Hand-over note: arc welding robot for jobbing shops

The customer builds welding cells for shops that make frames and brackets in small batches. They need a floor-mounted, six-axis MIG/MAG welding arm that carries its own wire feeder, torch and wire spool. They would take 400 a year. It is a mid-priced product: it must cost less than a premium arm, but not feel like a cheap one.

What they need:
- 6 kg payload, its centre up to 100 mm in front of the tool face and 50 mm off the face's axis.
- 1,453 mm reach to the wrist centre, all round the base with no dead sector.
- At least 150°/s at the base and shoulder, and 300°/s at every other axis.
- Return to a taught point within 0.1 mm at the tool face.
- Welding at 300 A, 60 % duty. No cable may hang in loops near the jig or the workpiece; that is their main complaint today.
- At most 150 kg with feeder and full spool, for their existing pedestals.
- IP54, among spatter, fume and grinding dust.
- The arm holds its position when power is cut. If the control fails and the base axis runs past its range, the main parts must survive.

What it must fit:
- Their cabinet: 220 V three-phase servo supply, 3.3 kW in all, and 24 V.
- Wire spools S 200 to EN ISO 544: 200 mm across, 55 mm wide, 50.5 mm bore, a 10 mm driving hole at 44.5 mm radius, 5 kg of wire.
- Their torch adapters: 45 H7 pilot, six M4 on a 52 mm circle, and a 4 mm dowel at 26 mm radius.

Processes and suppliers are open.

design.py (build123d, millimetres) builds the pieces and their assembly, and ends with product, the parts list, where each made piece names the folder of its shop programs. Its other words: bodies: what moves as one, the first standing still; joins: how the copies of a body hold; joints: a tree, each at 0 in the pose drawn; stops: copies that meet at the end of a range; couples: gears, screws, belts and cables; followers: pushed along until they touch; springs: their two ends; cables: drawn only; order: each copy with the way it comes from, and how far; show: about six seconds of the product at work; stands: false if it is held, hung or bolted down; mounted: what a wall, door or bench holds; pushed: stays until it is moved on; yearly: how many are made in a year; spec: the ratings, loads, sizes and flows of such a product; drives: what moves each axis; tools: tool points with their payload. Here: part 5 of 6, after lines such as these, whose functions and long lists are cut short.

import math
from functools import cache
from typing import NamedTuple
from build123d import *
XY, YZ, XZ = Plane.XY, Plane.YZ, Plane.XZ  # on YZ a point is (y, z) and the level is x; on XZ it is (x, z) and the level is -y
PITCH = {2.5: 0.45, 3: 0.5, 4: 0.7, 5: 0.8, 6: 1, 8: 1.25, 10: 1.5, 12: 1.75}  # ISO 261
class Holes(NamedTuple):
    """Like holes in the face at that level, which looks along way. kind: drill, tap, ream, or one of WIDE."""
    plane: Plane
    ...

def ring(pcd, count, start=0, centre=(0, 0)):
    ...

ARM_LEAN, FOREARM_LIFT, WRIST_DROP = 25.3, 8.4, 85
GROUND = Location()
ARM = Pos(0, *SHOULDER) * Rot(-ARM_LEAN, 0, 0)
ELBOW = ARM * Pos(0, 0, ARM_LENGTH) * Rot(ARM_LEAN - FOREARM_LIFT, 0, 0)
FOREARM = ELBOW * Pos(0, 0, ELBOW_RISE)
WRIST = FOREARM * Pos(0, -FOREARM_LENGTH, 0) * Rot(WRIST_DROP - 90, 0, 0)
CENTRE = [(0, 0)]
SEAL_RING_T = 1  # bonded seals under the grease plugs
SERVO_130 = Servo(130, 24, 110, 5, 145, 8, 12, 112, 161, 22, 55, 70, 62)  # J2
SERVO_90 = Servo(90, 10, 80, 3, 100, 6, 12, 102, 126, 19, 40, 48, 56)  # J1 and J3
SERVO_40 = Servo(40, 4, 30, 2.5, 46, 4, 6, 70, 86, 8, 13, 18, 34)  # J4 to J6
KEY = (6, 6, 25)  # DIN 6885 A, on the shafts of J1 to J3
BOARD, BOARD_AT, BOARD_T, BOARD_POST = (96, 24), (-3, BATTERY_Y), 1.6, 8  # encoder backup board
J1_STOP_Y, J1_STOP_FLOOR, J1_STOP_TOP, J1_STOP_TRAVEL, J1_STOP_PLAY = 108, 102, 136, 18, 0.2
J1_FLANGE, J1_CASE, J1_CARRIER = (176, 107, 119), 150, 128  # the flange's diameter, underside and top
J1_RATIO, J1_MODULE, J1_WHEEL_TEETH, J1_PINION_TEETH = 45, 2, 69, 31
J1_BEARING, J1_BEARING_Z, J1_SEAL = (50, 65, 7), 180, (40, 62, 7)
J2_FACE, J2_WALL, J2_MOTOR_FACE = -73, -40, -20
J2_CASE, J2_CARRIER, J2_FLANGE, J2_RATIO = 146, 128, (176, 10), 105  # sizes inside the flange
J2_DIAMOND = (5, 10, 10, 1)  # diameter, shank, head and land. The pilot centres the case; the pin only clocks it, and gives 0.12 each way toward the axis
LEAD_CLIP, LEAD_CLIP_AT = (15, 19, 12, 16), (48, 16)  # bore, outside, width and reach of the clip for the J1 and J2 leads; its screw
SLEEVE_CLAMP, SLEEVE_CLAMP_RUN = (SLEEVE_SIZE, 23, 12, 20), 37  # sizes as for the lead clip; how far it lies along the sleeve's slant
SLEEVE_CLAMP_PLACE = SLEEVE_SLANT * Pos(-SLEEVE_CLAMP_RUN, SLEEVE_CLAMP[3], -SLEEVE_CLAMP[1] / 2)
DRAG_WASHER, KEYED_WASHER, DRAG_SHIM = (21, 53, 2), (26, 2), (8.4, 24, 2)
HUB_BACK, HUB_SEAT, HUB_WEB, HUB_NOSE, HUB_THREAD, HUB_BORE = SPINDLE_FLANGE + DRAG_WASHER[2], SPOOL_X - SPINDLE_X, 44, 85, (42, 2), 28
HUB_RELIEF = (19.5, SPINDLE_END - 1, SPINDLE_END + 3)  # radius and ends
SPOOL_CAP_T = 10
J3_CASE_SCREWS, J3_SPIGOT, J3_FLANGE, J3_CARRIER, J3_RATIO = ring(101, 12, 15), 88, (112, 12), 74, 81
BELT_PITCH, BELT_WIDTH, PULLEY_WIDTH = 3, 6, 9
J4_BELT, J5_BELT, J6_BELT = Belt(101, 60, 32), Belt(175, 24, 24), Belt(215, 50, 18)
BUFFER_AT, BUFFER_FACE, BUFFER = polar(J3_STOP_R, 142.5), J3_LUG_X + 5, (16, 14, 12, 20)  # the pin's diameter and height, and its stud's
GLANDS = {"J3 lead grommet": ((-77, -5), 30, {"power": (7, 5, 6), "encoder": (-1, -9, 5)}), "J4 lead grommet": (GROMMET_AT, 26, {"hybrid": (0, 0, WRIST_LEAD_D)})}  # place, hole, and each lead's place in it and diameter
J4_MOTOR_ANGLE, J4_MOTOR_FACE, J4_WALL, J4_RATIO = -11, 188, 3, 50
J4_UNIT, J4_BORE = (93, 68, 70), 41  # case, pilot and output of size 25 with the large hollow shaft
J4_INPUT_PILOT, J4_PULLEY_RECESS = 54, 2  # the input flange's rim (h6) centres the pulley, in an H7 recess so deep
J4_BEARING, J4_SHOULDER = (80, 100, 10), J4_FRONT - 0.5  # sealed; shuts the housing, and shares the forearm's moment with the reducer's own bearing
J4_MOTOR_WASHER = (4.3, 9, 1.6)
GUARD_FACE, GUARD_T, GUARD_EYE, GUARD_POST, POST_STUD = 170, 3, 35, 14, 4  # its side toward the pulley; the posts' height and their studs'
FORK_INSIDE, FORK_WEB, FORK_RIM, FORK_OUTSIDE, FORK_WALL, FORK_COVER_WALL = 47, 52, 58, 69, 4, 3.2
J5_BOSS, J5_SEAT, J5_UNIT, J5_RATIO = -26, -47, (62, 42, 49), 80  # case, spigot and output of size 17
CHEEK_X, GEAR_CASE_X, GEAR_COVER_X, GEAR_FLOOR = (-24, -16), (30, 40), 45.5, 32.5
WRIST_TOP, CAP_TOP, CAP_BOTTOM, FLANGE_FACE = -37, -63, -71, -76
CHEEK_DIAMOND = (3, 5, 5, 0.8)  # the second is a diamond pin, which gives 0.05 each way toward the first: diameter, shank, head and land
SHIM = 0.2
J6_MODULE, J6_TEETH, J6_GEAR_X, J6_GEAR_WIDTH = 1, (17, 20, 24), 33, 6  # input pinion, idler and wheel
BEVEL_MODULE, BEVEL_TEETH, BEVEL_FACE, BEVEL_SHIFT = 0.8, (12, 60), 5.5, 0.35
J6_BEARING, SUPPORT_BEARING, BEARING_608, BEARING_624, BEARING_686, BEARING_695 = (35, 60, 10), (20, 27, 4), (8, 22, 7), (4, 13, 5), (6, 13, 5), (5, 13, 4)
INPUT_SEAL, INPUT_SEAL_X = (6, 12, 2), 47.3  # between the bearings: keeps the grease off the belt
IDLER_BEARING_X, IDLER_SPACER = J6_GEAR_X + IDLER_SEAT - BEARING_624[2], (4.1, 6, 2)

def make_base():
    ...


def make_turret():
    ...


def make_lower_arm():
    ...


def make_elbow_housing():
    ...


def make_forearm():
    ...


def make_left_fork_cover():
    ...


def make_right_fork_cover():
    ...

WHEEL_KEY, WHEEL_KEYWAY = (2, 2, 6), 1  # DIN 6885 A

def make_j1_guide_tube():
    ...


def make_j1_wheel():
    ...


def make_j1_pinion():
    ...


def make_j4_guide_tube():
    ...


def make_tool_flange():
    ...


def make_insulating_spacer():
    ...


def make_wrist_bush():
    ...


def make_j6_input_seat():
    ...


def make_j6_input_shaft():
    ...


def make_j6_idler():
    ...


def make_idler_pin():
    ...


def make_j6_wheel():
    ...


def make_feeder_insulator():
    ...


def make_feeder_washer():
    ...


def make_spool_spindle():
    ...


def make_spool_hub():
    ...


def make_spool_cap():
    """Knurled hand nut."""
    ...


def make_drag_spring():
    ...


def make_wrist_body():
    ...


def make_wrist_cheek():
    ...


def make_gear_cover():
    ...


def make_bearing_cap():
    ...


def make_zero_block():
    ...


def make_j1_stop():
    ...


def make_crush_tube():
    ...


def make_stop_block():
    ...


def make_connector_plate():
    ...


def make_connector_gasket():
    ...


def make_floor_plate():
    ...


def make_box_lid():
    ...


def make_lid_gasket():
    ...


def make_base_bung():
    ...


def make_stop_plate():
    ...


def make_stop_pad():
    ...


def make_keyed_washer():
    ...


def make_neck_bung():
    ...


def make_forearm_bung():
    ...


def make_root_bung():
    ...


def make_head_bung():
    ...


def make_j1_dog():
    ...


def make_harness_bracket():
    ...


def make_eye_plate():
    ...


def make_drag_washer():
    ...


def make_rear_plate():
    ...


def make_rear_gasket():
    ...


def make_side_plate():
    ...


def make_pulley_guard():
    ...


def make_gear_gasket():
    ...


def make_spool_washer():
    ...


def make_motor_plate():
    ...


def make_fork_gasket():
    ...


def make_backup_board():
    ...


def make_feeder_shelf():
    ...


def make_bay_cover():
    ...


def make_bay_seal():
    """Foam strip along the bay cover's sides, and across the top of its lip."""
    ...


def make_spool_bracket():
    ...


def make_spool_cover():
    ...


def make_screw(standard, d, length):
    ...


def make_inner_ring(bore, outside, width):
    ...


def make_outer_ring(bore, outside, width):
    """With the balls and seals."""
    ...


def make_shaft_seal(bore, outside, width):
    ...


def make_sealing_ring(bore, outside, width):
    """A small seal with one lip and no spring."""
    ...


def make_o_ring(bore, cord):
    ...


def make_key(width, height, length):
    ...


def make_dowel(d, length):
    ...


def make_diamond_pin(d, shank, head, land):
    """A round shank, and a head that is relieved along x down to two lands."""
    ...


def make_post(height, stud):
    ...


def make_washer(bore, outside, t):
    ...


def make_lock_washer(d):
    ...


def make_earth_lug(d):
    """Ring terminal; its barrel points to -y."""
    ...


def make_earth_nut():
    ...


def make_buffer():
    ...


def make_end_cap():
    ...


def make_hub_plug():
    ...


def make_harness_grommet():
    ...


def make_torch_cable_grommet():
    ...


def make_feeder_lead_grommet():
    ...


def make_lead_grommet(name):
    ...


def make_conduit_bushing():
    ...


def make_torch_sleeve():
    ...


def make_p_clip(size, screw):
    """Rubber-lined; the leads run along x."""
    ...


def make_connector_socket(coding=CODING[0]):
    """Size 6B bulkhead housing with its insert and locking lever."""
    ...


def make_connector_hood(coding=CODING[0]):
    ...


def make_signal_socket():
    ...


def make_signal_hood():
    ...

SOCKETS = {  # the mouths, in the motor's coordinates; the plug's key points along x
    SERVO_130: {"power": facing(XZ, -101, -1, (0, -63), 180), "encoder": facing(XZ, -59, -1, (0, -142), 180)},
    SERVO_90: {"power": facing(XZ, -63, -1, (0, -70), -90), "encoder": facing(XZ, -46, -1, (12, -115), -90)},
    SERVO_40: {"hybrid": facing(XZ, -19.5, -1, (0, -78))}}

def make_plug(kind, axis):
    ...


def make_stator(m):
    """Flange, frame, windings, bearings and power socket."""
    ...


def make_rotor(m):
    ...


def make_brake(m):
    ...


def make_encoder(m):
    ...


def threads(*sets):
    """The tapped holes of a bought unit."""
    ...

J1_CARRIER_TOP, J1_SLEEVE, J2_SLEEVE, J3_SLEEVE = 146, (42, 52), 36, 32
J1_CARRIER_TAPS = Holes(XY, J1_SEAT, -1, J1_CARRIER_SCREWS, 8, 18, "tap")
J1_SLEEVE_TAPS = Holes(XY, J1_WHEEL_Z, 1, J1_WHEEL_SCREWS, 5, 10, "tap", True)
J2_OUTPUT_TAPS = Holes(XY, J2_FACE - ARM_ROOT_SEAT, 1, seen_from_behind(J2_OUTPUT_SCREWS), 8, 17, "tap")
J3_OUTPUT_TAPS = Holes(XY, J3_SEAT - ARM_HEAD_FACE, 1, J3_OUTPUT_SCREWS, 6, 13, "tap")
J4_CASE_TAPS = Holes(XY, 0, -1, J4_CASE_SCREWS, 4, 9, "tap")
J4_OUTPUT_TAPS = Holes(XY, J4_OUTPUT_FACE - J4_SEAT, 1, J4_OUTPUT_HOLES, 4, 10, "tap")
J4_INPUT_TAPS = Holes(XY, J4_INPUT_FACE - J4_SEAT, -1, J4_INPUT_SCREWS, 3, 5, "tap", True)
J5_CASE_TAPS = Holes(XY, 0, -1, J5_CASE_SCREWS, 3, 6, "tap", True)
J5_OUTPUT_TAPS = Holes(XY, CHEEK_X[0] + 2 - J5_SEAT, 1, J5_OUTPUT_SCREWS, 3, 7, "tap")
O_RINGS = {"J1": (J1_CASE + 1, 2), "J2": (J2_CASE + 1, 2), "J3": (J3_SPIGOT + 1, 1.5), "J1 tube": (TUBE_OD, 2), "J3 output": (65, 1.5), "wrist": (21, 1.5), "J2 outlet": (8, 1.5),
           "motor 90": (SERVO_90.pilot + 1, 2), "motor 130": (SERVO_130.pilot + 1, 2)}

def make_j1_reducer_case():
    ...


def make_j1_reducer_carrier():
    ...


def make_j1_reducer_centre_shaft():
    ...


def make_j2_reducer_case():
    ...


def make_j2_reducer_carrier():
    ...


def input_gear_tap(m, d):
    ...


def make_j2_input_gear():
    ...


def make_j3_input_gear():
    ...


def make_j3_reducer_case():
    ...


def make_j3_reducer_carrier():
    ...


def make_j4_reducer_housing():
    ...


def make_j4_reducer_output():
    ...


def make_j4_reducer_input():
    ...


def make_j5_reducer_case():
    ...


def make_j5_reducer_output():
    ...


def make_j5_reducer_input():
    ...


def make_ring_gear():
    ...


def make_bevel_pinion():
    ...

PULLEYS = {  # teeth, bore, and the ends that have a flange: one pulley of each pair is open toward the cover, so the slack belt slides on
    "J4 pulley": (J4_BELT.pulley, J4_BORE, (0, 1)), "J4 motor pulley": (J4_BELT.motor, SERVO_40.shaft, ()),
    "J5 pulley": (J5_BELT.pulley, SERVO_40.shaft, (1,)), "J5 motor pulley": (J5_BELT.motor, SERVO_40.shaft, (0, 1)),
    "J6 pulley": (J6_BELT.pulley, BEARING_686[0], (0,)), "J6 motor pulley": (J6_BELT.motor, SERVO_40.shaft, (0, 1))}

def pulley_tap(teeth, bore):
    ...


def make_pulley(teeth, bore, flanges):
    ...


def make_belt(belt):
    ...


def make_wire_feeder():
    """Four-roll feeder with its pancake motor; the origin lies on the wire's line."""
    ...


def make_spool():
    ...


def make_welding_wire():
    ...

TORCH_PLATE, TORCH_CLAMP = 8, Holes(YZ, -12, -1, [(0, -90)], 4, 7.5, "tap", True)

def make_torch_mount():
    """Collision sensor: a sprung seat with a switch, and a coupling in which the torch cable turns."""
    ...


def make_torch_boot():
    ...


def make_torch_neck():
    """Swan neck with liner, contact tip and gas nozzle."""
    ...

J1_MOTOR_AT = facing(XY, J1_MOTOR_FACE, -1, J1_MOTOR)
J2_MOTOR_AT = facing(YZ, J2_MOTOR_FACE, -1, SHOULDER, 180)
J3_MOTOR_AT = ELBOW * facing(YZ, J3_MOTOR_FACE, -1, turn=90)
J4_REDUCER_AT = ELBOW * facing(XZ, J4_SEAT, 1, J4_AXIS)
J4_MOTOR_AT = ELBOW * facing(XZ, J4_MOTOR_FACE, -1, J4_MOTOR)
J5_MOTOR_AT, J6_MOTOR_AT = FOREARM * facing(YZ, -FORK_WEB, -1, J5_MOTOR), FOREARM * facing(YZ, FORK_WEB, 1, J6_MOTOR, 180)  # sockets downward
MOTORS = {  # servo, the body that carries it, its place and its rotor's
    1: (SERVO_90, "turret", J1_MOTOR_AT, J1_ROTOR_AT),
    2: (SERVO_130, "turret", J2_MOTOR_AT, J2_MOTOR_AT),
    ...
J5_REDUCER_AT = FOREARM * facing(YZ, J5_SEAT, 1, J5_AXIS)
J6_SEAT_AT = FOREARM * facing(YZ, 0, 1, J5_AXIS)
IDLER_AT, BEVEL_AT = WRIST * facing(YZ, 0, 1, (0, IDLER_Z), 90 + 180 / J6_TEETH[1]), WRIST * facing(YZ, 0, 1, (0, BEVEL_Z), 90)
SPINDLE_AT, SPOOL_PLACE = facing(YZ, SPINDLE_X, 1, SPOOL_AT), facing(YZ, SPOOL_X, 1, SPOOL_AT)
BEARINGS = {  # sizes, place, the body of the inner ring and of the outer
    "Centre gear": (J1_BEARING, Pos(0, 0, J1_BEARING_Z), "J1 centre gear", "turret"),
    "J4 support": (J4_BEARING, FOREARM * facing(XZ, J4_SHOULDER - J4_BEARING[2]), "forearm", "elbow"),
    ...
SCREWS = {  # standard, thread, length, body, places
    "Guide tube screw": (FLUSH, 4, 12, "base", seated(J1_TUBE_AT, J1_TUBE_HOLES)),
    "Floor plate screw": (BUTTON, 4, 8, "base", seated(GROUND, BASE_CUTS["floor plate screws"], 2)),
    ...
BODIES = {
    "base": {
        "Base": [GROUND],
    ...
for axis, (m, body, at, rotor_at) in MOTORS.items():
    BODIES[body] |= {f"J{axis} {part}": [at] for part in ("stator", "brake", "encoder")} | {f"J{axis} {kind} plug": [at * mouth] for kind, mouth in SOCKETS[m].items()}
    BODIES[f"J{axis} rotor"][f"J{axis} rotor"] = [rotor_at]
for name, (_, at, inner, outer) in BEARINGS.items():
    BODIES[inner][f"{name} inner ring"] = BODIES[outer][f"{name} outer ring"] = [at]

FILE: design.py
for name, (*_, body, spots) in SCREWS.items():
    BODIES[body][name] = spots
WHERE = {name: spots for body in BODIES.values() for name, spots in body.items()}


def placed(name, piece):
    return [place * piece for place in WHERE[name]]


def screws(name):
    return placed(name, make_screw(*SCREWS[name][:3]))


if __name__ == "__main__":
    assembly = Compound(children=[
        *placed("Base", make_base()),  # Base
        *placed("J1 guide tube", make_j1_guide_tube()),  # J1 guide tube
        *placed("Guide tube O-ring", make_o_ring(*O_RINGS["J1 tube"])),  # Guide tube O-ring
        *placed("Base bung", make_base_bung()),  # Base bung
        *placed("Bonding lock washer", make_lock_washer(6)),  # Bonding lock washer
        *placed("J1 reducer carrier", make_j1_reducer_carrier()),  # J1 reducer carrier
        *placed("Floor plate", make_floor_plate()),  # Floor plate
        *placed("Lid gasket", make_lid_gasket()),  # Lid gasket
        *placed("Box lid", make_box_lid()),  # Box lid
        *placed("Zero block", make_zero_block()),  # Zero block
        *placed("J1 stop", make_j1_stop()),  # J1 stop
        *placed("Crush tube", make_crush_tube()),  # Crush tube
        *placed("Stop plate", make_stop_plate()),  # Stop plate
        *screws("Stop plate screw"),  # Stop plate screw
        *placed("Connector gasket", make_connector_gasket()),  # Connector gasket
        *placed("Connector plate", make_connector_plate()),  # Connector plate
        *placed("Plate lock washer", make_lock_washer(4)),  # Plate lock washer
        *placed("Connector socket", make_connector_socket()),  # Connector socket
        *placed("Connector hood", make_connector_hood()),  # Connector hood
        *placed("Signal socket", make_signal_socket()),  # Signal socket
        *placed("Signal hood", make_signal_hood()),  # Signal hood
        *placed("Board post", make_post(BOARD_POST, POST_STUD)),  # Board post
        *placed("Backup board", make_backup_board()),  # Backup board
        *placed("Earth lock washer", make_lock_washer(6)),  # Earth lock washer
        *placed("Earth lug", make_earth_lug(6)),  # Earth lug
        *placed("Earth nut", make_earth_nut()),  # Earth nut
        *screws("Guide tube screw"),  # Guide tube screw
        *screws("Floor plate screw"),  # Floor plate screw
        *screws("J1 carrier screw"),  # J1 carrier screw
        *screws("Lid screw"),  # Lid screw
        *screws("Zero block screw"),  # Zero block screw
        *screws("Connector plate screw"),  # Connector plate screw
        *screws("Socket screw"),  # Socket screw
        *screws("Earth screw"),  # Earth screw
        *screws("Board screw"),  # Board screw
        *screws("Bonding screw"),  # Bonding screw
        *placed("Turret", make_turret()),  # Turret
        *placed("J1 reducer case", make_j1_reducer_case()),  # J1 reducer case
        *placed("J1 case O-ring", make_o_ring(*O_RINGS["J1"])),  # J1 case O-ring
        *placed("J1 seal", make_shaft_seal(*J1_SEAL)),  # J1 seal
        *placed("J1 motor O-ring", make_o_ring(*O_RINGS["motor 90"])),  # J1 motor O-ring
        *placed("Grease plug seal", make_washer(6.7, 11, SEAL_RING_T)),  # Grease plug seal
        *placed("J2 grease plug seal", make_washer(8.7, 14, SEAL_RING_T)),  # J2 grease plug seal
        *placed("J1 dog", make_j1_dog()),  # J1 dog
        *placed("Lead clip", make_p_clip(LEAD_CLIP, 5)),  # Lead clip
        *placed("Sleeve clamp", make_p_clip(SLEEVE_CLAMP, 6)),  # Sleeve clamp
        *screws("Sleeve clamp screw"),  # Sleeve clamp screw
        *screws("Lead clip screw"),  # Lead clip screw
        *placed("Harness bracket", make_harness_bracket()),  # Harness bracket
        *placed("J2 reducer case", make_j2_reducer_case()),  # J2 reducer case
        *placed("J2 case pin", make_diamond_pin(*J2_DIAMOND)),  # J2 case pin
        *placed("J2 case O-ring", make_o_ring(*O_RINGS["J2"])),  # J2 case O-ring
        *placed("J2 motor O-ring", make_o_ring(*O_RINGS["motor 130"])),  # J2 motor O-ring
        *placed("Spool bracket", make_spool_bracket()),  # Spool bracket
        *placed("Eye plate", make_eye_plate()),  # Eye plate
        *placed("Conduit bushing", make_conduit_bushing()),  # Conduit bushing
        *placed("Spool cover", make_spool_cover()),  # Spool cover
        *placed("Spool spindle", make_spool_spindle()),  # Spool spindle
        *placed("Drag shim", make_washer(*DRAG_SHIM)),  # Drag shim
        *placed("Drag washer", make_drag_washer()),  # Drag washer
        *placed("Keyed washer", make_keyed_washer()),  # Keyed washer
        *placed("Drag spring", make_drag_spring()),  # Drag spring
        *placed("Spool hub", make_spool_hub()),  # Spool hub
        *placed("Hub plug", make_hub_plug()),  # Hub plug
        *placed("Spool cap", make_spool_cap()),  # Spool cap
        *placed("Spool washer", make_spool_washer()),  # Spool washer
        *screws("Spool drive pin"),  # Spool drive pin
        *placed("J1 stator", make_stator(SERVO_90)),  # J1 stator
        *placed("J1 brake", make_brake(SERVO_90)),  # J1 brake
        *placed("J1 encoder", make_encoder(SERVO_90)),  # J1 encoder
        *placed("J2 stator", make_stator(SERVO_130)),  # J2 stator
        *placed("J2 brake", make_brake(SERVO_130)),  # J2 brake
        *placed("J2 encoder", make_encoder(SERVO_130)),  # J2 encoder
        *placed("J1 power plug", make_plug("power", 1)),  # J1 power plug
        *placed("J1 encoder plug", make_plug("encoder", 1)),  # J1 encoder plug
        *placed("J2 power plug", make_plug("power", 2)),  # J2 power plug
        *placed("J2 encoder plug", make_plug("encoder", 2)),  # J2 encoder plug
        *placed("Centre gear outer ring", make_outer_ring(*BEARINGS["Centre gear"][0])),  # Centre gear outer ring
        *screws("J1 case screw"),  # J1 case screw
        *screws("J1 motor screw"),  # J1 motor screw
        *screws("Grease plug"),  # Grease plug
        *screws("J2 grease plug"),  # J2 grease plug
        *screws("Dog screw"),  # Dog screw
        *screws("Harness bracket screw"),  # Harness bracket screw
        *screws("J2 case screw"),  # J2 case screw
        *screws("J2 motor screw"),  # J2 motor screw
        *screws("Spool bracket screw"),  # Spool bracket screw
        *screws("Eye plate screw"),  # Eye plate screw
        *screws("Spindle screw"),  # Spindle screw
        *screws("Spool cap screw"),  # Spool cap screw
        *placed("Spool", make_spool()),  # Spool
        *placed("Welding wire", make_welding_wire()),  # Welding wire
        *placed("Lower arm", make_lower_arm()),  # Lower arm
        *placed("J2 reducer carrier", make_j2_reducer_carrier()),  # J2 reducer carrier
        *placed("J2 outlet O-ring", make_o_ring(*O_RINGS["J2 outlet"])),  # J2 outlet O-ring
        *placed("J2 outlet seal", make_washer(6.7, 11, SEAL_RING_T)),  # J2 outlet seal
        *screws("J2 outlet plug"),  # J2 outlet plug
        *placed("Stop block", make_stop_block()),  # Stop block
        *placed("Stop pad", make_stop_pad()),  # Stop pad
        *placed("J3 outlet seal", make_washer(6.7, 11, SEAL_RING_T)),  # J3 outlet seal
        *screws("J3 outlet plug"),  # J3 outlet plug
        *placed("Root bung", make_root_bung()),  # Root bung
        *placed("Head bung", make_head_bung()),  # Head bung
        *placed("End cap", make_end_cap()),  # End cap
        *placed("J3 reducer case", make_j3_reducer_case()),  # J3 reducer case
        *placed("J3 case O-ring", make_o_ring(*O_RINGS["J3"])),  # J3 case O-ring
        *screws("J2 output screw"),  # J2 output screw
        *screws("Stop block screw"),  # Stop block screw
        *screws("J3 case screw"),  # J3 case screw
        *placed("Elbow housing", make_elbow_housing()),  # Elbow housing
        *placed("J3 reducer carrier", make_j3_reducer_carrier()),  # J3 reducer carrier
        *placed("J3 output O-ring", make_o_ring(*O_RINGS["J3 output"])),  # J3 output O-ring
        *placed("J4 motor washer", make_washer(*J4_MOTOR_WASHER)),  # J4 motor washer
        *placed("J3 motor O-ring", make_o_ring(*O_RINGS["motor 90"])),  # J3 motor O-ring
        *placed("Buffer", make_buffer()),  # Buffer
        *placed("Harness grommet", make_harness_grommet()),  # Harness grommet
        *placed("J4 reducer housing", make_j4_reducer_housing()),  # J4 reducer housing
        *placed("J4 support outer ring", make_outer_ring(*J4_BEARING)),  # J4 support outer ring
        *placed("J3 inlet seal", make_washer(6.7, 11, SEAL_RING_T)),  # J3 inlet seal
        *screws("J3 inlet plug"),  # J3 inlet plug
        *placed("J3 lead grommet", make_lead_grommet("J3 lead grommet")),  # J3 lead grommet
        *placed("J4 lead grommet", make_lead_grommet("J4 lead grommet")),  # J4 lead grommet
        *placed("Neck bung", make_neck_bung()),  # Neck bung
        *placed("J4 belt", make_belt(J4_BELT)),  # J4 belt
        *placed("Guard post", make_post(GUARD_POST, POST_STUD)),  # Guard post
        *placed("Pulley guard", make_pulley_guard()),  # Pulley guard
        *screws("Guard screw"),  # Guard screw
        *placed("Elbow earth lock washer", make_lock_washer(4)),  # Elbow earth lock washer
        *placed("Elbow earth lug", make_earth_lug(4)),  # Elbow earth lug
        *placed("Rear gasket", make_rear_gasket()),  # Rear gasket
        *placed("Rear plate", make_rear_plate()),  # Rear plate
        *placed("Torch cable grommet", make_torch_cable_grommet()),  # Torch cable grommet
        *placed("Side plate", make_side_plate()),  # Side plate
        *placed("Feeder shelf", make_feeder_shelf()),  # Feeder shelf
        *placed("Feeder lead grommet", make_feeder_lead_grommet()),  # Feeder lead grommet
        *placed("Feeder insulator", make_feeder_insulator()),  # Feeder insulator
        *placed("Feeder washer", make_feeder_washer()),  # Feeder washer
        *placed("Wire feeder", make_wire_feeder()),  # Wire feeder
        *placed("J3 stator", make_stator(SERVO_90)),  # J3 stator
        *placed("J3 brake", make_brake(SERVO_90)),  # J3 brake
        *placed("J3 encoder", make_encoder(SERVO_90)),  # J3 encoder
        *placed("J4 stator", make_stator(SERVO_40)),  # J4 stator
        *placed("J4 brake", make_brake(SERVO_40)),  # J4 brake
        *placed("J4 encoder", make_encoder(SERVO_40)),  # J4 encoder
        *placed("J3 power plug", make_plug("power", 3)),  # J3 power plug
        *placed("J3 encoder plug", make_plug("encoder", 3)),  # J3 encoder plug
        *placed("J4 hybrid plug", make_plug("hybrid", 4)),  # J4 hybrid plug
        *screws("J3 output screw"),  # J3 output screw
        *screws("J3 motor screw"),  # J3 motor screw
        *screws("J4 case screw"),  # J4 case screw
        *screws("J4 motor screw"),  # J4 motor screw
        *screws("J4 top plug"),  # J4 top plug
        *screws("Elbow earth screw"),  # Elbow earth screw
        *screws("Rear plate screw"),  # Rear plate screw
        *screws("Side plate screw"),  # Side plate screw
        *screws("Shelf screw"),  # Shelf screw
        *screws("Feeder screw"),  # Feeder screw
        *placed("Forearm", make_forearm()),  # Forearm
        *placed("J4 reducer output", make_j4_reducer_output()),  # J4 reducer output
        *placed("J4 guide tube", make_j4_guide_tube()),  # J4 guide tube
        *placed("J4 support inner ring", make_inner_ring(*J4_BEARING)),  # J4 support inner ring
        *placed("Forearm bung", make_forearm_bung()),  # Forearm bung
        *placed("J5 reducer case", make_j5_reducer_case()),  # J5 reducer case
        *placed("J6 input seat", make_j6_input_seat()),  # J6 input seat
        *placed("J6 input seal", make_sealing_ring(*INPUT_SEAL)),  # J6 input seal
        *placed("Motor plate", make_motor_plate()),  # Motor plate
        *placed("J5 belt", make_belt(J5_BELT)),  # J5 belt
        *placed("J6 belt", make_belt(J6_BELT)),  # J6 belt
        *placed("Bay cover", make_bay_cover()),  # Bay cover
        *placed("Bay seal", make_bay_seal()),  # Bay seal
        *placed("Fork gasket", make_fork_gasket()),  # Fork gasket
        *placed("Left fork cover", make_left_fork_cover()),  # Left fork cover
        *placed("Right fork cover", make_right_fork_cover()),  # Right fork cover
        *placed("J5 stator", make_stator(SERVO_40)),  # J5 stator
        *placed("J5 brake", make_brake(SERVO_40)),  # J5 brake
        *placed("J5 encoder", make_encoder(SERVO_40)),  # J5 encoder
        *placed("J6 stator", make_stator(SERVO_40)),  # J6 stator
        *placed("J6 brake", make_brake(SERVO_40)),  # J6 brake
        *placed("J6 encoder", make_encoder(SERVO_40)),  # J6 encoder
        *placed("J5 hybrid plug", make_plug("hybrid", 5)),  # J5 hybrid plug
        *placed("J6 hybrid plug", make_plug("hybrid", 6)),  # J6 hybrid plug
        *placed("Wrist support inner ring", make_inner_ring(*BEARINGS["Wrist support"][0])),  # Wrist support inner ring
        *placed("Input nose outer ring", make_outer_ring(*BEARINGS["Input nose"][0])),  # Input nose outer ring
        *placed("Input pulley outer ring", make_outer_ring(*BEARINGS["Input pulley"][0])),  # Input pulley outer ring
        *screws("J4 output screw"),  # J4 output screw
        *screws("Fork plug"),  # Fork plug
        *screws("J5 case screw"),  # J5 case screw
        *screws("Input seat screw"),  # Input seat screw
        *screws("J5 motor screw"),  # J5 motor screw
        *screws("J6 motor screw"),  # J6 motor screw
        *screws("J5 plate screw"),  # J5 plate screw
        *screws("J6 plate screw"),  # J6 plate screw
        *screws("Bay cover screw"),  # Bay cover screw
        *screws("Left cover screw"),  # Left cover screw
        *screws("Right cover screw"),  # Right cover screw
        *placed("Wrist body", make_wrist_body()),  # Wrist body
        *placed("Wrist cheek", make_wrist_cheek()),  # Wrist cheek
        *placed("J5 reducer output", make_j5_reducer_output()),  # J5 reducer output
        *placed("Gear cover", make_gear_cover()),  # Gear cover
        *placed("Gear gasket", make_gear_gasket()),  # Gear gasket
        *placed("Idler spacer", make_washer(*IDLER_SPACER)),  # Idler spacer
        *placed("Gear cover pin", make_dowel(3, 10)),  # Gear cover pin
        *placed("Idler pin", make_idler_pin()),  # Idler pin
        *placed("Bearing cap", make_bearing_cap()),  # Bearing cap
        *placed("Zero pin", make_dowel(3, 14)),  # Zero pin
        *placed("Wrist bush", make_wrist_bush()),  # Wrist bush
        *placed("Wrist O-ring", make_o_ring(*O_RINGS["wrist"])),  # Wrist O-ring
        *placed("Cheek pin", make_dowel(3, 10)),  # Cheek pin
        *placed("Cheek diamond pin", make_diamond_pin(*CHEEK_DIAMOND)),  # Cheek diamond pin
        *placed("J5 zero pin", make_dowel(3, 10)),  # J5 zero pin
        *screws("J6 grease plug"),  # J6 grease plug
        *placed("Wrist support outer ring", make_outer_ring(*BEARINGS["Wrist support"][0])),  # Wrist support outer ring
        *placed("Idler inner ring", make_inner_ring(*BEARINGS["Idler"][0])),  # Idler inner ring
        *placed("Pinion head outer ring", make_outer_ring(*BEARINGS["Pinion head"][0])),  # Pinion head outer ring
        *placed("Pinion tail outer ring", make_outer_ring(*BEARINGS["Pinion tail"][0])),  # Pinion tail outer ring
        *placed("Flange outer ring", make_outer_ring(*BEARINGS["Flange"][0])),  # Flange outer ring
        *screws("J5 output screw"),  # J5 output screw
        *screws("Cheek screw"),  # Cheek screw
        *screws("Gear cover screw"),  # Gear cover screw
        *screws("Gear cover top screw"),  # Gear cover top screw
        *screws("Cap screw"),  # Cap screw
        *placed("Tool flange", make_tool_flange()),  # Tool flange
        *placed("Ring gear", make_ring_gear()),  # Ring gear
        *placed("Ring gear shim", make_washer(35.1, 42, SHIM)),  # Ring gear shim
        *placed("Tool pin", make_dowel(4, 16)),  # Tool pin
        *placed("Insulating spacer", make_insulating_spacer()),  # Insulating spacer
        *placed("Torch mount", make_torch_mount()),  # Torch mount
        *placed("Torch sleeve", make_torch_sleeve()),  # Torch sleeve
        *placed("Torch boot", make_torch_boot()),  # Torch boot
        *placed("Torch neck", make_torch_neck()),  # Torch neck
        *placed("Flange inner ring", make_inner_ring(*BEARINGS["Flange"][0])),  # Flange inner ring
        *screws("Ring gear screw"),  # Ring gear screw
        *screws("Torch screw"),  # Torch screw
        *screws("Neck screw"),  # Neck screw
        *placed("J1 reducer centre shaft", make_j1_reducer_centre_shaft()),  # J1 reducer centre shaft
        *placed("J1 wheel", make_j1_wheel()),  # J1 wheel
        *placed("Centre gear inner ring", make_inner_ring(*BEARINGS["Centre gear"][0])),  # Centre gear inner ring
        *screws("J1 wheel screw"),  # J1 wheel screw
        *placed("J1 pinion", make_j1_pinion()),  # J1 pinion
        *placed("J1 key", make_key(*KEY)),  # J1 key
        *placed("J1 rotor", make_rotor(SERVO_90)),  # J1 rotor
        *screws("J1 pinion screw"),  # J1 pinion screw
        *placed("J2 input gear", make_j2_input_gear()),  # J2 input gear
        *placed("J2 key", make_key(*KEY)),  # J2 key
        *placed("J2 rotor", make_rotor(SERVO_130)),  # J2 rotor
        *screws("J2 gear screw"),  # J2 gear screw
        *placed("J3 input gear", make_j3_input_gear()),  # J3 input gear
        *placed("J3 key", make_key(*KEY)),  # J3 key
        *placed("J3 rotor", make_rotor(SERVO_90)),  # J3 rotor
        *screws("J3 gear screw"),  # J3 gear screw
        *placed("J4 reducer input", make_j4_reducer_input()),  # J4 reducer input
        *placed("J4 pulley", make_pulley(*PULLEYS["J4 pulley"])),  # J4 pulley
        *screws("J4 pulley screw"),  # J4 pulley screw
        *placed("J5 reducer input", make_j5_reducer_input()),  # J5 reducer input
        *placed("J5 pulley", make_pulley(*PULLEYS["J5 pulley"])),  # J5 pulley
        *screws("J5 pulley screw"),  # J5 pulley screw
        *placed("J6 input shaft", make_j6_input_shaft()),  # J6 input shaft
        *placed("J6 pulley", make_pulley(*PULLEYS["J6 pulley"])),  # J6 pulley
        *placed("Input nose inner ring", make_inner_ring(*BEARINGS["Input nose"][0])),  # Input nose inner ring
        *placed("Input pulley inner ring", make_inner_ring(*BEARINGS["Input pulley"][0])),  # Input pulley inner ring
        *screws("J6 pulley screw"),  # J6 pulley screw
        *placed("J6 idler", make_j6_idler()),  # J6 idler
        *placed("Idler outer ring", make_outer_ring(*BEARINGS["Idler"][0])),  # Idler outer ring
        *placed("Bevel pinion", make_bevel_pinion()),  # Bevel pinion
        *placed("Pinion shim", make_washer(8.1, 10.5, SHIM)),  # Pinion shim
        *placed("Tail shim", make_washer(5.1, 7, SHIM)),  # Tail shim
        *placed("J6 wheel", make_j6_wheel()),  # J6 wheel
        *placed("J6 wheel key", make_key(*WHEEL_KEY)),  # J6 wheel key
        *placed("Pinion head inner ring", make_inner_ring(*BEARINGS["Pinion head"][0])),  # Pinion head inner ring
        *placed("Pinion tail inner ring", make_inner_ring(*BEARINGS["Pinion tail"][0])),  # Pinion tail inner ring
        *placed("J4 motor pulley", make_pulley(*PULLEYS["J4 motor pulley"])),  # J4 motor pulley
        *placed("J4 rotor", make_rotor(SERVO_40)),  # J4 rotor
        *screws("J4 motor pulley screw"),  # J4 motor pulley screw
        *placed("J5 motor pulley", make_pulley(*PULLEYS["J5 motor pulley"])),  # J5 motor pulley
        *placed("J5 rotor", make_rotor(SERVO_40)),  # J5 rotor
        *screws("J5 motor pulley screw"),  # J5 motor pulley screw
        *placed("J6 motor pulley", make_pulley(*PULLEYS["J6 motor pulley"])),  # J6 motor pulley
        *placed("J6 rotor", make_rotor(SERVO_40)),  # J6 rotor
        *screws("J6 motor pulley screw"),  # J6 motor pulley screw
    ])


# ---------------------------------------------------------------- the product
def copies(*names):
    return [copy for name in names for copy in ([name] if name.rpartition("-")[2].isdigit() else [f"{name}-{k + 1}" for k in range(len(WHERE[name]))])]


def spot(frame, *point):
    return [round(v, 3) for v in (frame * Pos(*point)).position]


def heading(frame, *way):
    return [round(v, 6) for v in ((frame * Pos(*way)).position - frame.position).normalized()]


def made(name, material, finish, **more):
    return {name: {"folder": name.lower().replace(" ", "_"), "material": material, "finish": finish, **more}}


def bought(name, what, material, finish, grams, taps=(), **more):
    return {name: {"bought": what, "material": material, "finish": finish, "grams": grams, **({"threads": threads(*taps)} if taps else {}), **more}}


def standoff(name, height, stud, grams):
    ends = [{"male": True, "d": 3, "pitch": PITCH[3], "from": [0, 0, 0], "to": [0, 0, -stud]}, *threads(Holes(XY, height, 1, CENTRE, 3, 6))]
    return bought(name, f"hexagon standoff M3 x {height}, male and female", "brass", "brass", grams, threads=ends)


BLACK, GREY, BRIGHT, DARK = "#1c1c1e paint", "#d2d2d2 paint", "bright steel", "blackened steel"
IRON, CAST_ALUMINIUM, ALUMINIUM, SHEET, TOUGH_STEEL = "ductile iron", "aluminium A356", "aluminium 6061-T6", "mild steel S235", "alloy steel 42CrMo4"
# The shafts of J1 to J3 run in the grease; each motor's own sprung lip seal keeps it from the windings and the brake
SERVO_NAMES = {SERVO_130: "AC servo motor 130 frame, 220 V 1.5 kW 7.2 N m, 3000 rpm at most, shaft 22 x 55 with FKM oil seal for 0.1 MPa, with 24 V brake and absolute encoder",
               SERVO_90: "AC servo motor 90 frame, 220 V 750 W 2.4 N m, 5000 rpm at most, shaft 19 x 40 with FKM oil seal for 0.1 MPa, with 24 V brake and absolute encoder",
               SERVO_40: "AC servo motor 40 frame, short type, 220 V 100 W 0.32 N m, 6000 rpm at most, shaft 8 x 13, with 24 V brake and absolute encoder"}
SERVO_GRAMS = {SERVO_130: (6000, 1900, 900, 400), SERVO_90: (2600, 800, 500, 150), SERVO_40: (400, 90, 110, 40)}  # stator, rotor, brake, encoder
J1_UNIT_NAME = f"hollow cycloidal reducer, 176 frame, {J1_RATIO} to 1, 265 N m"
J2_UNIT_NAME = f"cycloidal reducer, 176 frame, {J2_RATIO} to 1, 412 N m"
J3_UNIT_NAME = f"cycloidal reducer, 112 frame, {J3_RATIO} to 1, 140 N m"
J4_UNIT_NAME = f"strain wave reducer, large-bore unit 93 x 53 with hollow shaft {J4_BORE}, {J4_RATIO} to 1, 22 N m"
J5_UNIT_NAME = f"strain wave reducer, flat unit 17, {J5_RATIO} to 1, 15 N m"
BEVEL_NAME = "matched straight bevel gear set, hardened and lapped, module 0.8, 12 and 60 teeth"
BEARING_NAMES = {BEARING_608: "BEARING 608", BEARING_624: "BEARING 624", BEARING_686: "BEARING 686", BEARING_695: "BEARING 695", J1_BEARING: "sealed thin section bearing 6810-2RS, 50 x 65 x 7, radial, 6.1 kN, clearance C3, greased for life",
                 SUPPORT_BEARING: "sealed thin section ball bearing 6704, 20 x 27 x 4", J6_BEARING: "sealed crossed roller bearing 35 x 60 x 10, 7.6 kN", J4_BEARING: "sealed thin section ball bearing 6816-2RS, 80 x 100 x 10, 12.7 kN"}
BRIGHT_SCREWS = ("J2 case screw", "Bonding screw", "Grease plug", "J2 grease plug", "J2 outlet plug", "J3 inlet plug", "J3 outlet plug", "J4 top plug", "Zero block screw", "Earth screw", "Elbow earth screw", "Socket screw")

PIECES = {
    **made("Base", IRON, BLACK), **made("Turret", IRON, BLACK), **made("Lower arm", IRON, GREY), **made("Elbow housing", IRON, GREY),
    **made("Forearm", CAST_ALUMINIUM, GREY), **made("Left fork cover", CAST_ALUMINIUM, GREY), **made("Right fork cover", CAST_ALUMINIUM, GREY),
    **made("Wrist body", ALUMINIUM, GREY), **made("Wrist cheek", ALUMINIUM, GREY), **made("Gear cover", ALUMINIUM, GREY), **made("Bearing cap", ALUMINIUM, "black anodised aluminium"),
    **made("Zero block", ALUMINIUM, "aluminium"), **made("Stop block", "steel C45", DARK),
    **made("J1 guide tube", "steel C45", DARK), **made("J1 wheel", TOUGH_STEEL, BRIGHT), **made("J1 pinion", TOUGH_STEEL, BRIGHT),
    **made("J4 guide tube", ALUMINIUM, "black anodised aluminium"), **made("Wrist bush", "acetal (POM)", "black plastic"), **made("Pulley guard", "acetal (POM)", "black plastic"),
    **made("Tool flange", TOUGH_STEEL, DARK), **made("Insulating spacer", "phenolic laminate", "#8a4a32 plastic"),
    **made("J6 input seat", "aluminium 7075-T6", "aluminium"), **made("J6 input shaft", TOUGH_STEEL, BRIGHT), **made("J6 idler", TOUGH_STEEL, BRIGHT),
    **made("J6 wheel", TOUGH_STEEL, BRIGHT), **made("Idler pin", TOUGH_STEEL, BRIGHT),
    **made("Feeder insulator", "acetal (POM)", "white plastic"), **made("Spool spindle", ALUMINIUM, "black anodised aluminium"), **made("Feeder washer", "acetal (POM)", "white plastic"),
    **made("Spool hub", "acetal (POM)", "black plastic", threads=[{"male": True, "d": HUB_THREAD[0], "pitch": HUB_THREAD[1], "from": [0, 0, HUB_NOSE], "to": [0, 0, HUB_RELIEF[2]]}]),
    **made("Spool cap", ALUMINIUM, "black anodised aluminium", threads=[{"male": False, "d": HUB_THREAD[0], "pitch": HUB_THREAD[1], "from": [0, 0, 0], "to": [0, 0, SPOOL_CAP_T]}]),
    **made("Drag spring", "spring steel", DARK), **made("Keyed washer", SHEET, "zinc steel"), **made("J1 stop", TOUGH_STEEL, DARK), **made("Crush tube", SHEET, DARK), **made("Stop plate", "wear steel 450 HB", BLACK),
    **made("Connector plate", SHEET, BLACK), **made("Floor plate", SHEET, BLACK), **made("Box lid", SHEET, BLACK), **made("J1 dog", "wear steel 450 HB", BLACK),
    **made("Harness bracket", SHEET, "zinc steel"), **made("Side plate", SHEET, BLACK), **made("Motor plate", SHEET, "zinc steel"),
    **made("Rear plate", "aluminium 5052-H32", GREY), **made("Bay cover", "aluminium 5052-H32", GREY), **made("Feeder shelf", SHEET, BLACK), **made("Spool bracket", SHEET, BLACK),
    **made("Eye plate", "phenolic laminate", "#c8742c plastic"), **made("Spool cover", "PC", "clear"), **made("Backup board", "FR4", "green"),
    **made("Connector gasket", "rubber NBR", "black rubber"), **made("Rear gasket", "rubber NBR", "black rubber"), **made("Fork gasket", "silicone", "#c8c8c8 rubber"),
    **made("Lid gasket", "rubber NBR", "black rubber"), **made("Drag washer", "felt", "#303030 felt"), **made("Spool washer", "rubber NBR", "black rubber"), **made("Gear gasket", "card", "#8c9488 paper"),
    **made("Base bung", "rubber NBR", "black rubber"), **made("Root bung", "rubber NBR", "black rubber"), **made("Head bung", "rubber NBR", "black rubber"),
    **made("Neck bung", "rubber NBR", "black rubber"), **made("Forearm bung", "rubber NBR", "black rubber"), **made("Stop pad", "rubber NBR", "black rubber"),

    **bought("J1 reducer case", J1_UNIT_NAME, "alloy steel", BLACK, 2500), **bought("J1 reducer carrier", J1_UNIT_NAME, "alloy steel", DARK, 4400, [J1_CARRIER_TAPS]),
    **bought("J1 reducer centre shaft", J1_UNIT_NAME, "alloy steel", BRIGHT, 650, [J1_SLEEVE_TAPS]),
    **bought("J2 reducer case", J2_UNIT_NAME, "alloy steel", BLACK, 1800), **bought("J2 reducer carrier", J2_UNIT_NAME, "alloy steel", DARK, 4900, [J2_OUTPUT_TAPS]),
    **bought("J2 input gear", J2_UNIT_NAME, "alloy steel", BRIGHT, 280, [input_gear_tap(SERVO_130, J2_SLEEVE)]),
    **bought("J3 reducer case", J3_UNIT_NAME, "alloy steel", BLACK, 750), **bought("J3 reducer carrier", J3_UNIT_NAME, "alloy steel", DARK, 1150, [J3_OUTPUT_TAPS]),
    **bought("J3 input gear", J3_UNIT_NAME, "alloy steel", BRIGHT, 165, [input_gear_tap(SERVO_90, J3_SLEEVE)]),
    **bought("J4 reducer housing", J4_UNIT_NAME, "alloy steel", "grey steel", 900, [J4_CASE_TAPS]), **bought("J4 reducer output", J4_UNIT_NAME, "bearing steel", BRIGHT, 260, [J4_OUTPUT_TAPS]),
    **bought("J4 reducer input", J4_UNIT_NAME, "alloy steel", BRIGHT, 170, [J4_INPUT_TAPS]),
    **bought("J5 reducer case", J5_UNIT_NAME, "alloy steel", "grey steel", 260, [J5_CASE_TAPS]), **bought("J5 reducer output", J5_UNIT_NAME, "bearing steel", DARK, 200, [J5_OUTPUT_TAPS]),
    **bought("J5 reducer input", J5_UNIT_NAME, "alloy steel", BRIGHT, 60),
    **bought("Ring gear", BEVEL_NAME, "alloy steel", BRIGHT, 60), **bought("Bevel pinion", BEVEL_NAME, "alloy steel", BRIGHT, 10),
    **bought("Ring gear shim", "shim ring 35 x 42, picked from 0.1 to 0.3", "steel", BRIGHT, 0.7), **bought("Pinion shim", "shim ring 8 x 10.5, picked from 0.1 to 0.3", "steel", BRIGHT, 0.06),
    **bought("Tail shim", "shim ring 5 x 7, picked from 0.1 to 0.3", "steel", BRIGHT, 0.03), **bought("Idler spacer", "spacer ring 4 x 6 x 2", "steel", BRIGHT, 0.2),
    **bought("J6 input seal", "single-lip sealing ring G 6 x 12 x 2, nbr", "rubber NBR", "black rubber", 0.4),
    **bought("J1 seal", "rotary shaft seal 40 x 62 x 7, type A, nbr", "rubber NBR", "black rubber", 22), **bought("Bay seal", "self-adhesive closed-cell foam strip, 2 thick", "foam", "black rubber", 1),
    **bought("End cap", "rubber-covered end cover 32 x 7", "rubber NBR", "black rubber", 6), **bought("Hub plug", "push-in blanking plug, hole 28", "rubber NBR", "black rubber", 3),
    **bought("Harness grommet", "split cable grommet, hole 32, cable 18", "rubber NBR", "black rubber", 12), **bought("Torch cable grommet", "membrane grommet, hole 22, cable 10", "rubber NBR", "black rubber", 2),
    **bought("Feeder lead grommet", "push-in cable grommet 9 x 4.4", "rubber NBR", "black rubber", 0.5),
    **bought("J3 lead grommet", "split cable grommet, hole 30, cables 6 and 5", "rubber NBR", "#cfcfcf rubber", 9), **bought("J4 lead grommet", "split cable grommet, hole 26, cable 7", "rubber NBR", "#cfcfcf rubber", 7),
    **bought("Lead clip", "rubber-lined P-clip DIN 3016, 15 x 12", "steel", "black rubber", 8), **bought("Sleeve clamp", "rubber-lined P-clip DIN 3016, 18 x 12", "steel", "black rubber", 10),
    **bought("Earth lock washer", "serrated lock washer DIN 6798 A 6.4", "spring steel", "zinc steel", 0.4), **bought("Earth lug", "crimped ring terminal M6", "copper", "tin", 1),
    **bought("Elbow earth lock washer", "serrated lock washer DIN 6798 A 4.3", "spring steel", "zinc steel", 0.2), **bought("Elbow earth lug", "crimped ring terminal M4", "copper", "tin", 0.7),
    **bought("Bonding lock washer", "serrated lock washer DIN 6798 A 6.4", "spring steel", "zinc steel", 0.4), **bought("Plate lock washer", "serrated lock washer DIN 6798 A 4.3", "spring steel", "zinc steel", 0.2),
    **bought("Grease plug seal", "bonded seal M6, 6.7 x 11 x 1, nitrile, 400 bar", "steel", "zinc steel", 0.3), **bought("J2 grease plug seal", "bonded seal M8, 8.7 x 14 x 1, nitrile, 400 bar", "steel", "zinc steel", 0.5),
    **bought("Conduit bushing", "strain relief bushing, hole 10, round cord 6", "PA6", "black plastic", 0.4),
    **bought("Torch sleeve", "insulating shoulder sleeve for M4, 6 x 7.8, collar 9 x 1.5", "phenolic laminate", "#8a4a32 plastic", 0.3), **bought("Tool pin", "zirconia dowel pin 4 x 16", "ceramic", "white ceramic", 1.2),
    **bought("Buffer", "hardened stop pin 16 x 14 with urethane sleeve and M12 stud", "alloy steel", "black rubber", 34, threads=[{"male": True, "d": BUFFER[2], "pitch": PITCH[BUFFER[2]], "from": [0, 0, 0], "to": [0, 0, -BUFFER[3]]}]),
    **standoff("Board post", BOARD_POST, POST_STUD, 2), **standoff("Guard post", GUARD_POST, POST_STUD, 3),
    **bought("Connector socket", "heavy-duty bulkhead socket, size 6B, 24 poles 10 A 250 V, coded, with locking lever", "aluminium", "#dcdcdc paint", 150),
    **bought("Connector hood", "heavy-duty plug in hood, size 6B, 24 poles 10 A 250 V, coded", "aluminium", "#dcdcdc paint", 160),
    **bought("Signal socket", "heavy-duty bulkhead socket, size 6B, 2 x 25 poles 4 A 50 V, coded, with locking lever", "aluminium", "#dcdcdc paint", 150),
    **bought("Signal hood", "heavy-duty plug in hood, size 6B, 2 x 25 poles 4 A 50 V, coded", "aluminium", "#dcdcdc paint", 160),
    **bought("Wire feeder", "four-roll robot wire feeder 24 V 80 W", "aluminium", "#dedede paint", 3200),
    **bought("Spool", "wire spool S 200 with 5 kg of 1.2 mm welding wire", "PS", "#242424 plastic", 250), **bought("Welding wire", "wire spool S 200 with 5 kg of 1.2 mm welding wire", "steel", "#c9bd84 brass", 5000),
    **bought("Torch mount", "robot torch mount with collision switch and rotary cable coupling, 350 A", "aluminium", "black anodised aluminium", 650, [TORCH_CLAMP]),
    **bought("Torch boot", "push-on protective boot for the torch mount", "rubber", "#202020 rubber", 110),
    **bought("Torch neck", "air-cooled MIG torch neck 350 A, 22 degrees, with tip and nozzle", "copper", "#e6e6e6 chrome", 125),
    **bought("J6 wheel key", "parallel key DIN 6885 A 2 x 2 x 6", "steel C45", BRIGHT, 0.2),
    "Earth nut": {"bought": "ISO4032 M6"}, "Gear cover pin": {"bought": "ISO2338 3x10"}, "Zero pin": {"bought": "ISO2338 3x14"},
    "Cheek pin": {"bought": "ISO2338 3x10"}, "J5 zero pin": {"bought": "ISO2338 3x10"},
    **bought("J2 case pin", "hardened diamond locating pin, shank 5 m6 x 10, head 5 e7 x 10", "alloy steel", BRIGHT, 2.3),
    **bought("Cheek diamond pin", "hardened diamond locating pin, shank 3 m6 x 5, head 3 e7 x 5", "alloy steel", BRIGHT, 0.4),
    **bought("J4 motor washer", "thick hardened washer 4.3 x 9 x 1.6", "steel", DARK, 0.6), **bought("Drag shim", "large washer ISO 7093 M8, 8.4 x 24 x 2", "steel", DARK, 6),
}
for name, size in (("J1 case", "J1"), ("J2 case", "J2"), ("J3 case", "J3"), ("J1 motor", "motor 90"), ("J2 motor", "motor 130"), ("J3 motor", "motor 90"), ("Guide tube", "J1 tube"), ("J2 outlet", "J2 outlet"), ("J3 output", "J3 output"), ("Wrist", "wrist")):
    PIECES[f"{name} O-ring"] = {"bought": "ORING {}x{}".format(*O_RINGS[size])}
for axis, (m, *_) in MOTORS.items():
    for part, grams, material, finish in zip(("stator", "rotor", "brake", "encoder"), SERVO_GRAMS[m], ("aluminium", "steel", "steel", "aluminium"), (BLACK, BRIGHT, "grey steel", BLACK)):
        taps = [Holes(XY, 0, 1, ring(m.pcd, 4, 45), m.screw, m.flange)] * (m is SERVO_40 and part == "stator")
        PIECES |= bought(f"J{axis} {part}", f"{SERVO_NAMES[m]} (J{axis})", material, finish, grams, taps)
for axis in (1, 2, 3):
    PIECES |= bought(f"J{axis} key", "parallel key DIN 6885 A 6 x 6 x 25", "steel C45", BRIGHT, 7)
    PIECES |= bought(f"J{axis} power plug", "angled keyed motor plug, 6 poles 20 A 250 V", "zinc", BLACK, 22)
    PIECES |= bought(f"J{axis} encoder plug", "angled keyed encoder plug, 7 poles", "zinc", BLACK, 7)
for axis in (4, 5, 6):
    PIECES |= bought(f"J{axis} hybrid plug", "angled keyed hybrid motor plug, 6 poles 5 A 250 V and 6 screened poles", "zinc", BLACK, 12)
for name in ("J2 outlet seal", "J3 inlet seal", "J3 outlet seal"):
    PIECES[name] = PIECES["Grease plug seal"]
for (name, (teeth, bore, flanges)), grams in zip(PULLEYS.items(), (30, 14, 8, 9, 41, 4)):
    recess = f"recess {J4_INPUT_PILOT} H7 x {J4_PULLEY_RECESS}, " * (bore == J4_BORE)
    PIECES |= bought(name, f"timing pulley HTD 3M, {teeth} teeth, 6 mm belt, bore {bore}, {recess}{('no flange', 'one flange', 'two flanges')[len(flanges)]}", "aluminium", "aluminium", grams, [pulley_tap(teeth, bore)] * (bore != J4_BORE))
for name, belt in (("J4 belt", J4_BELT), ("J5 belt", J5_BELT), ("J6 belt", J6_BELT)):
    PIECES |= bought(name, f"timing belt round-tooth 3 mm, 6 wide, endless, {belt.teeth * BELT_PITCH} long, {belt.teeth} teeth", "rubber", "black rubber", round(0.04 * belt.teeth), flexible=True)
for name, (size, *_) in BEARINGS.items():
    for part in ("inner", "outer"):
        PIECES[f"{name} {part} ring"] = {"bought": BEARING_NAMES[size], "material": "bearing steel", "finish": BRIGHT}
for name, (standard, d, length, *_) in SCREWS.items():  # cap screws 12.9, button and countersunk 10.9, set screws 45H; all have a thread locker that also seals, which has no entry of its own
    PIECES[name] = {"bought": f"{standard} M{d}x{length}", "finish": "zinc steel" if name in BRIGHT_SCREWS else DARK}


def hinge(name, on, moves, frame, axis=(0, 0, 1), **more):
    return {"name": name, "type": "hinge", "on": on, "moves": moves, "at": spot(frame, 0, 0, 0), "axis": heading(frame, *axis), **more}


def shaft(name, on, frame, axis=(0, 0, 1)):
    return hinge(name, on, name, frame, axis)


def couple(follows, drive, between, **more):
    return {"follows": follows, "drive": drive, "between": copies(*between), **more}


J3_POSE = FOREARM_LIFT - ARM_LEAN  # above square to the lower arm
BACKWARD = (-1, 0, 0)  # J2, J3 and J5 count positive as they lift the tool
JOINTS = [
    hinge("J1", "base", "turret", Pos(0, 0, J1_FLANGE[2]), range=[-180, 180]),
    hinge("J2", "turret", "lower arm", ARM * Pos(J2_FACE, 0, 0), BACKWARD, range=[-145 - ARM_LEAN, 90 - ARM_LEAN]),
    hinge("J3", "lower arm", "elbow", ELBOW * Pos(-65, 0, 0), BACKWARD, range=[-75 - J3_POSE, 180 - J3_POSE]),
    hinge("J4", "elbow", "forearm", J4_REDUCER_AT, range=[-170, 170]),
    hinge("J5", "forearm", "wrist", WRIST, BACKWARD, range=[-120 + WRIST_DROP, 100 + WRIST_DROP]),
    hinge("J6", "wrist", "flange", WRIST * Pos(0, 0, CAP_TOP), range=[-360, 360]),
    hinge("spool", "turret", "spool", SPOOL_PLACE, holds_by=copies("Drag washer", "Spool hub")),
    {"name": "J1 stop", "type": "slide", "on": "base", "moves": "J1 stop", "at": [0, J1_STOP_Y, J1_STOP_FLOOR], "axis": [1, 0, 0], "range": [-J1_STOP_TRAVEL, J1_STOP_TRAVEL]},
    shaft("J1 centre gear", "turret", Pos(0, 0, J1_BEARING_Z)), shaft("J1 rotor", "turret", J1_MOTOR_AT, (0, 0, -1)),
    shaft("J2 rotor", "turret", J2_MOTOR_AT), shaft("J3 rotor", "elbow", J3_MOTOR_AT),
    shaft("J4 input", "elbow", J4_REDUCER_AT), shaft("J4 rotor", "elbow", J4_MOTOR_AT, (0, 0, -1)),
    shaft("J5 input", "forearm", J5_REDUCER_AT, (0, 0, -1)), shaft("J5 rotor", "forearm", J5_MOTOR_AT),
    shaft("J6 pinion", "wrist", BEVEL_AT * Pos(0, 0, GEAR_FLOOR)), shaft("J6 idler", "wrist", IDLER_AT * Pos(0, 0, J6_GEAR_X)),
    shaft("J6 input", "wrist", J6_SEAT_AT * Pos(0, 0, FORK_WEB)), shaft("J6 rotor", "forearm", J6_MOTOR_AT),
]
COUPLES = [
    couple("J1 centre gear", "J1", ("J1 reducer centre shaft", "J1 reducer carrier"), ratio=J1_RATIO, unit=True),
    couple("J1 rotor", "J1 centre gear", ("J1 pinion", "J1 wheel"), ratio=-J1_WHEEL_TEETH / J1_PINION_TEETH),
    couple("J2 rotor", "J2", ("J2 input gear", "J2 reducer carrier"), ratio=J2_RATIO, unit=True),
    couple("J3 rotor", "J3", ("J3 input gear", "J3 reducer carrier"), ratio=J3_RATIO, unit=True),
    couple("J4 input", "J4", ("J4 reducer input", "J4 reducer output"), ratio=-J4_RATIO, unit=True),
    couple("J4 rotor", "J4 input", ("J4 motor pulley", "J4 pulley"), belt="J4 belt-1"),
    couple("J5 input", "J5", ("J5 reducer input", "J5 reducer output"), ratio=-J5_RATIO, unit=True),
    couple("J5 rotor", "J5 input", ("J5 motor pulley", "J5 pulley"), belt="J5 belt-1"),
    couple("J6 pinion", "J6", ("Bevel pinion", "Ring gear"), ratio=BEVEL_TEETH[1] / BEVEL_TEETH[0]),
    couple("J6 idler", "J6 pinion", ("J6 idler", "J6 wheel"), ratio=-J6_TEETH[2] / J6_TEETH[1]),
    couple("J6 input", "J6 idler", ("J6 input shaft", "J6 idler"), ratio=-J6_TEETH[1] / J6_TEETH[0]),
    couple("J6 rotor", "J6 input", ("J6 motor pulley", "J6 pulley"), belt="J6 belt-1"),
]
DRIVES = [  # the least of motor x ratio x efficiency and the reducer's rating; J1's peak is what its 10 A poles pass, and J6's what its spur gears bear
    {"joint": f"J{axis}", "by": copies(f"J{axis} stator", f"J{axis} rotor"), "rated": rated, "peak": peak, "speed": speed, "brake": True, **({"with": "J5"} if axis == 6 else {})}
    for axis, rated, peak, speed in ((1, 190, 480, 184), (2, 412, 1000, 171), (3, 140, 350, 370), (4, 20, 55, 360), (5, 15, 35, 360), (6, 5.3, 8, 1026))]
JOINS = [[*copies(a, b), how] for a, b, how in (
    ("J1 seal", "Turret", "press"), ("J4 support inner ring", "Forearm", "press"), ("End cap", "Lower arm", "press"), ("Hub plug", "Spool hub", "press"), ("Harness grommet", "Elbow housing", "snap"),
    ("Torch cable grommet", "Rear plate", "snap"), ("Feeder lead grommet", "Feeder shelf", "press"), ("Wrist bush", "Wrist body", "snap"), ("Idler pin", "Wrist body", "press"),
    ("Gear cover pin", "Wrist body", "press"), ("Zero pin", "Bearing cap", "press"), ("Tool pin", "Tool flange", "glue"), ("Torch boot", "Torch mount", "press"),
    ("Base bung", "Base", "press"), ("Root bung", "Lower arm", "press"), ("Head bung", "Lower arm", "press"), ("J4 guide tube", "Forearm", "glue"),
    ("Neck bung", "Elbow housing", "press"), ("Forearm bung", "Forearm", "press"), ("Bay seal", "Bay cover", "glue"), ("Drag washer", "Spool spindle", "glue"), ("J5 zero pin", "Wrist cheek", "press"),
    *((name, "Elbow housing", "snap") for name in GLANDS), *((copy, "Stop block", "glue") for copy in copies("Stop pad")), *((copy, "Wrist body", "press") for copy in copies("Cheek pin", "Cheek diamond pin")),
    *((copy, "J1 stop", "glue") for copy in copies("Crush tube")), ("Conduit bushing", "Eye plate", "snap"), ("J2 case pin", "Turret", "press"), ("J6 wheel", "Bevel pinion", "press"),
    ("Centre gear inner ring", "J1 wheel", "press"), ("Wrist support outer ring", "Gear cover", "press"),
    ("Input nose inner ring", "J6 input shaft", "press"), ("Input pulley outer ring", "J6 input seat", "press"), ("J6 input seal", "J6 input seat", "press"),
    ("Idler outer ring", "J6 idler", "press"), ("Pinion head inner ring", "Bevel pinion", "press"), ("Pinion tail inner ring", "Bevel pinion", "press"),
    # The hoods are pushed in and held by the sockets' levers, and the motors' plugs by their coupling nuts
    ("Connector hood", "Connector socket", "press"), ("Signal hood", "Signal socket", "press"),
    *((f"J{axis} {kind} plug", f"J{axis} {'stator' if kind == 'power' else 'encoder'}", "press") for axis, (m, *_) in MOTORS.items() for kind in SOCKETS[m]))]


# ---------------------------------------------------------------- order of assembly
def first(*names):
    return {"put": copies(*names)}


def put(names, frame, way, travel):
    names = [names] if isinstance(names, str) else names
    return {"put": names if names[0][0] == "@" else copies(*names), "from": heading(frame, *way), "travel": travel}


def along_axes(name, travel):
    """Each copy comes in along its own axis."""
    ways = {}
    for copy, place in zip(copies(name), WHERE[name]):
        ways.setdefault(tuple(heading(place, 0, 0, 1)), []).append(copy)
    return [{"put": some, "from": list(way), "travel": travel} for way, some in ways.items()]


def drive(*names):
    return [step for name in names for step in along_axes(name, SCREWS[name][2] + 30)]


def washers(*names):
    return [step for name in names for step in along_axes(name, 30)]


def steered(name, frame, *moves):
    """The moves lead from its place outward."""
    return {"put": [name] if name[0] == "@" else copies(name), "path": [[round(v, 3) for v in (frame * Pos(*move)).position - frame.position] for move in moves]}


def group(name, *steps):
    return {"group": name, "steps": list(steps)}


def motor(axis):
    return first(*(f"J{axis} {part}" for part in ("stator", "rotor", "brake", "encoder")))


def bearing(name, frame, way, travel=30):
    return put([f"{name} inner ring", f"{name} outer ring"], frame, way, travel)


def keyed_motor(axis, gear, screw):
    _, _, at, rotor_at = MOTORS[axis]
    return group(f"J{axis} motor", motor(axis), put(f"J{axis} motor O-ring", at, UP, 70), put(f"J{axis} key", rotor_at, LEFT, 20), put(gear, at, UP, 60), *drive(screw))


def wrist_motor(axis, plate):
    at = MOTORS[axis][2]
    return group(f"J{axis} motor", motor(axis), put(plate, at, UP, 30), *drive(f"J{axis} motor screw"), put(f"J{axis} motor pulley", at, UP, 20), *drive(f"J{axis} motor pulley screw"))


def wound(name):
    # An endless belt is hooked into its flanged pulley and slid onto the open one; its motor is then drawn back with a spring gauge and screwed tight
    return {"put": copies(name), "in_place": "wound"}


UP, DOWN, LEFT, RIGHT, BACK, FRONT = (0, 0, 1), (0, 0, -1), (1, 0, 0), (-1, 0, 0), (0, 1, 0), (0, -1, 0)
ORDER = [
    first("Base"), put("J1 guide tube", GROUND, UP, 60), *drive("Guide tube screw"), put("Guide tube O-ring", GROUND, UP, 120), put("Base bung", GROUND, BACK, 100),
    *washers("Bonding lock washer"), *drive("Bonding screw"),
    group("J1 stop", first("J1 stop"), *washers("Crush tube")), put("@J1 stop", GROUND, UP, 50),
    put(["Zero block", "Board post"], GROUND, UP, 50), put(["Stop plate", "Backup board"], GROUND, UP, 50), *drive("Zero block screw", "Stop plate screw", "Board screw"),
    put("Lid gasket", GROUND, UP, 30), put("Box lid", GROUND, UP, 30), *drive("Lid screw"),
    group("turret",
          first("Turret"), put("J1 seal", GROUND, DOWN, 100),
          group("J1 reducer", first("J1 reducer case", "J1 reducer carrier", "J1 reducer centre shaft"), put("J1 case O-ring", GROUND, UP, 70), put("J1 wheel", GROUND, UP, 30),
                *drive("J1 wheel screw"), bearing("Centre gear", GROUND, UP)),
          put("@J1 reducer", GROUND, DOWN, 100), *drive("J1 case screw"), *washers("Grease plug seal", "J2 grease plug seal"), *drive("Grease plug", "J2 grease plug")),
    put("@turret", GROUND, UP, 130), *drive("J1 carrier screw"), put("Floor plate", GROUND, DOWN, 20), *drive("Floor plate screw"),
    put("Lead clip", GROUND, UP, 200), *drive("Lead clip screw"), steered("Sleeve clamp", SLEEVE_CLAMP_PLACE, (0, 0, 4), (0, 90, 0)), *drive("Sleeve clamp screw"),
    keyed_motor(1, "J1 pinion", "J1 pinion screw"), put("@J1 motor", GROUND, UP, 250), *drive("J1 motor screw"),
    put("J1 dog", GROUND, FRONT, 100), put("Harness bracket", GROUND, RIGHT, 40), *drive("Dog screw", "Harness bracket screw"), *washers("J2 case pin"),
    group("J2 reducer", first("J2 reducer case", "J2 reducer carrier"), put("J2 case O-ring", GROUND, LEFT, 50)), put("@J2 reducer", GROUND, RIGHT, 80), *drive("J2 case screw"),
    keyed_motor(2, "J2 input gear", "J2 gear screw"), put("@J2 motor", GROUND, LEFT, 200), *drive("J2 motor screw"),
    group("lower arm", first("Lower arm"), group("stop block", first("Stop block"), put("Stop pad-1", ARM, BACK, 20), put("Stop pad-2", ARM, FRONT, 20)), put("@stop block", GROUND, LEFT, 40), *drive("Stop block screw"),
          put("End cap", GROUND, RIGHT, 90), *washers("J2 outlet seal", "J3 outlet seal"), *drive("J2 outlet plug", "J3 outlet plug"),
          steered("Root bung", ARM, (2, 3, -46), (-70, 0, 0)), steered("Head bung", ARM, (3, 3.5, 45), (-2.5, 2.5, 50), (-60, 0, 0)),
          group("J3 reducer", first("J3 reducer case", "J3 reducer carrier"), put("J3 case O-ring", GROUND, RIGHT, 20), put("J3 output O-ring", GROUND, LEFT, 20)), put("@J3 reducer", GROUND, LEFT, 40), *drive("J3 case screw")),
    put("J2 outlet O-ring", GROUND, RIGHT, 20), put("@lower arm", GROUND, RIGHT, 100), *drive("J2 output screw"),
    group("elbow",
          first("Elbow housing"), put(["Buffer", "Harness grommet", "Side plate"], ELBOW, RIGHT, 50), *drive("Side plate screw", "J4 top plug"),
          *washers(*GLANDS, "J3 inlet seal"), *drive("J3 inlet plug"), steered("Neck bung", ELBOW, (0, 0, 30), (0, 260, 0))),
    put("@elbow", GROUND, LEFT, 60), *drive("J3 output screw"),
    keyed_motor(3, "J3 input gear", "J3 gear screw"), put("@J3 motor", GROUND, LEFT, 200), *drive("J3 motor screw"),
    # The forearm takes its reducer on the bench, while the fork is empty. From then on both come off together, by the screws in the belt case.
    group("forearm", first("Forearm"), *drive("Fork plug"), bearing("J4 support", FOREARM, BACK, 50), put("J4 guide tube", FOREARM, BACK, 30),
          put(["J4 reducer housing", "J4 reducer output", "J4 reducer input"], FOREARM, BACK, 80), *along_axes("J4 output screw", 260), steered("Forearm bung", FOREARM, (0, -7, 0), (0, 0, -90))),
    put("@forearm", FOREARM, FRONT, 120), *drive("J4 case screw"), put("J4 pulley", ELBOW, BACK, 260), *drive("J4 pulley screw"),
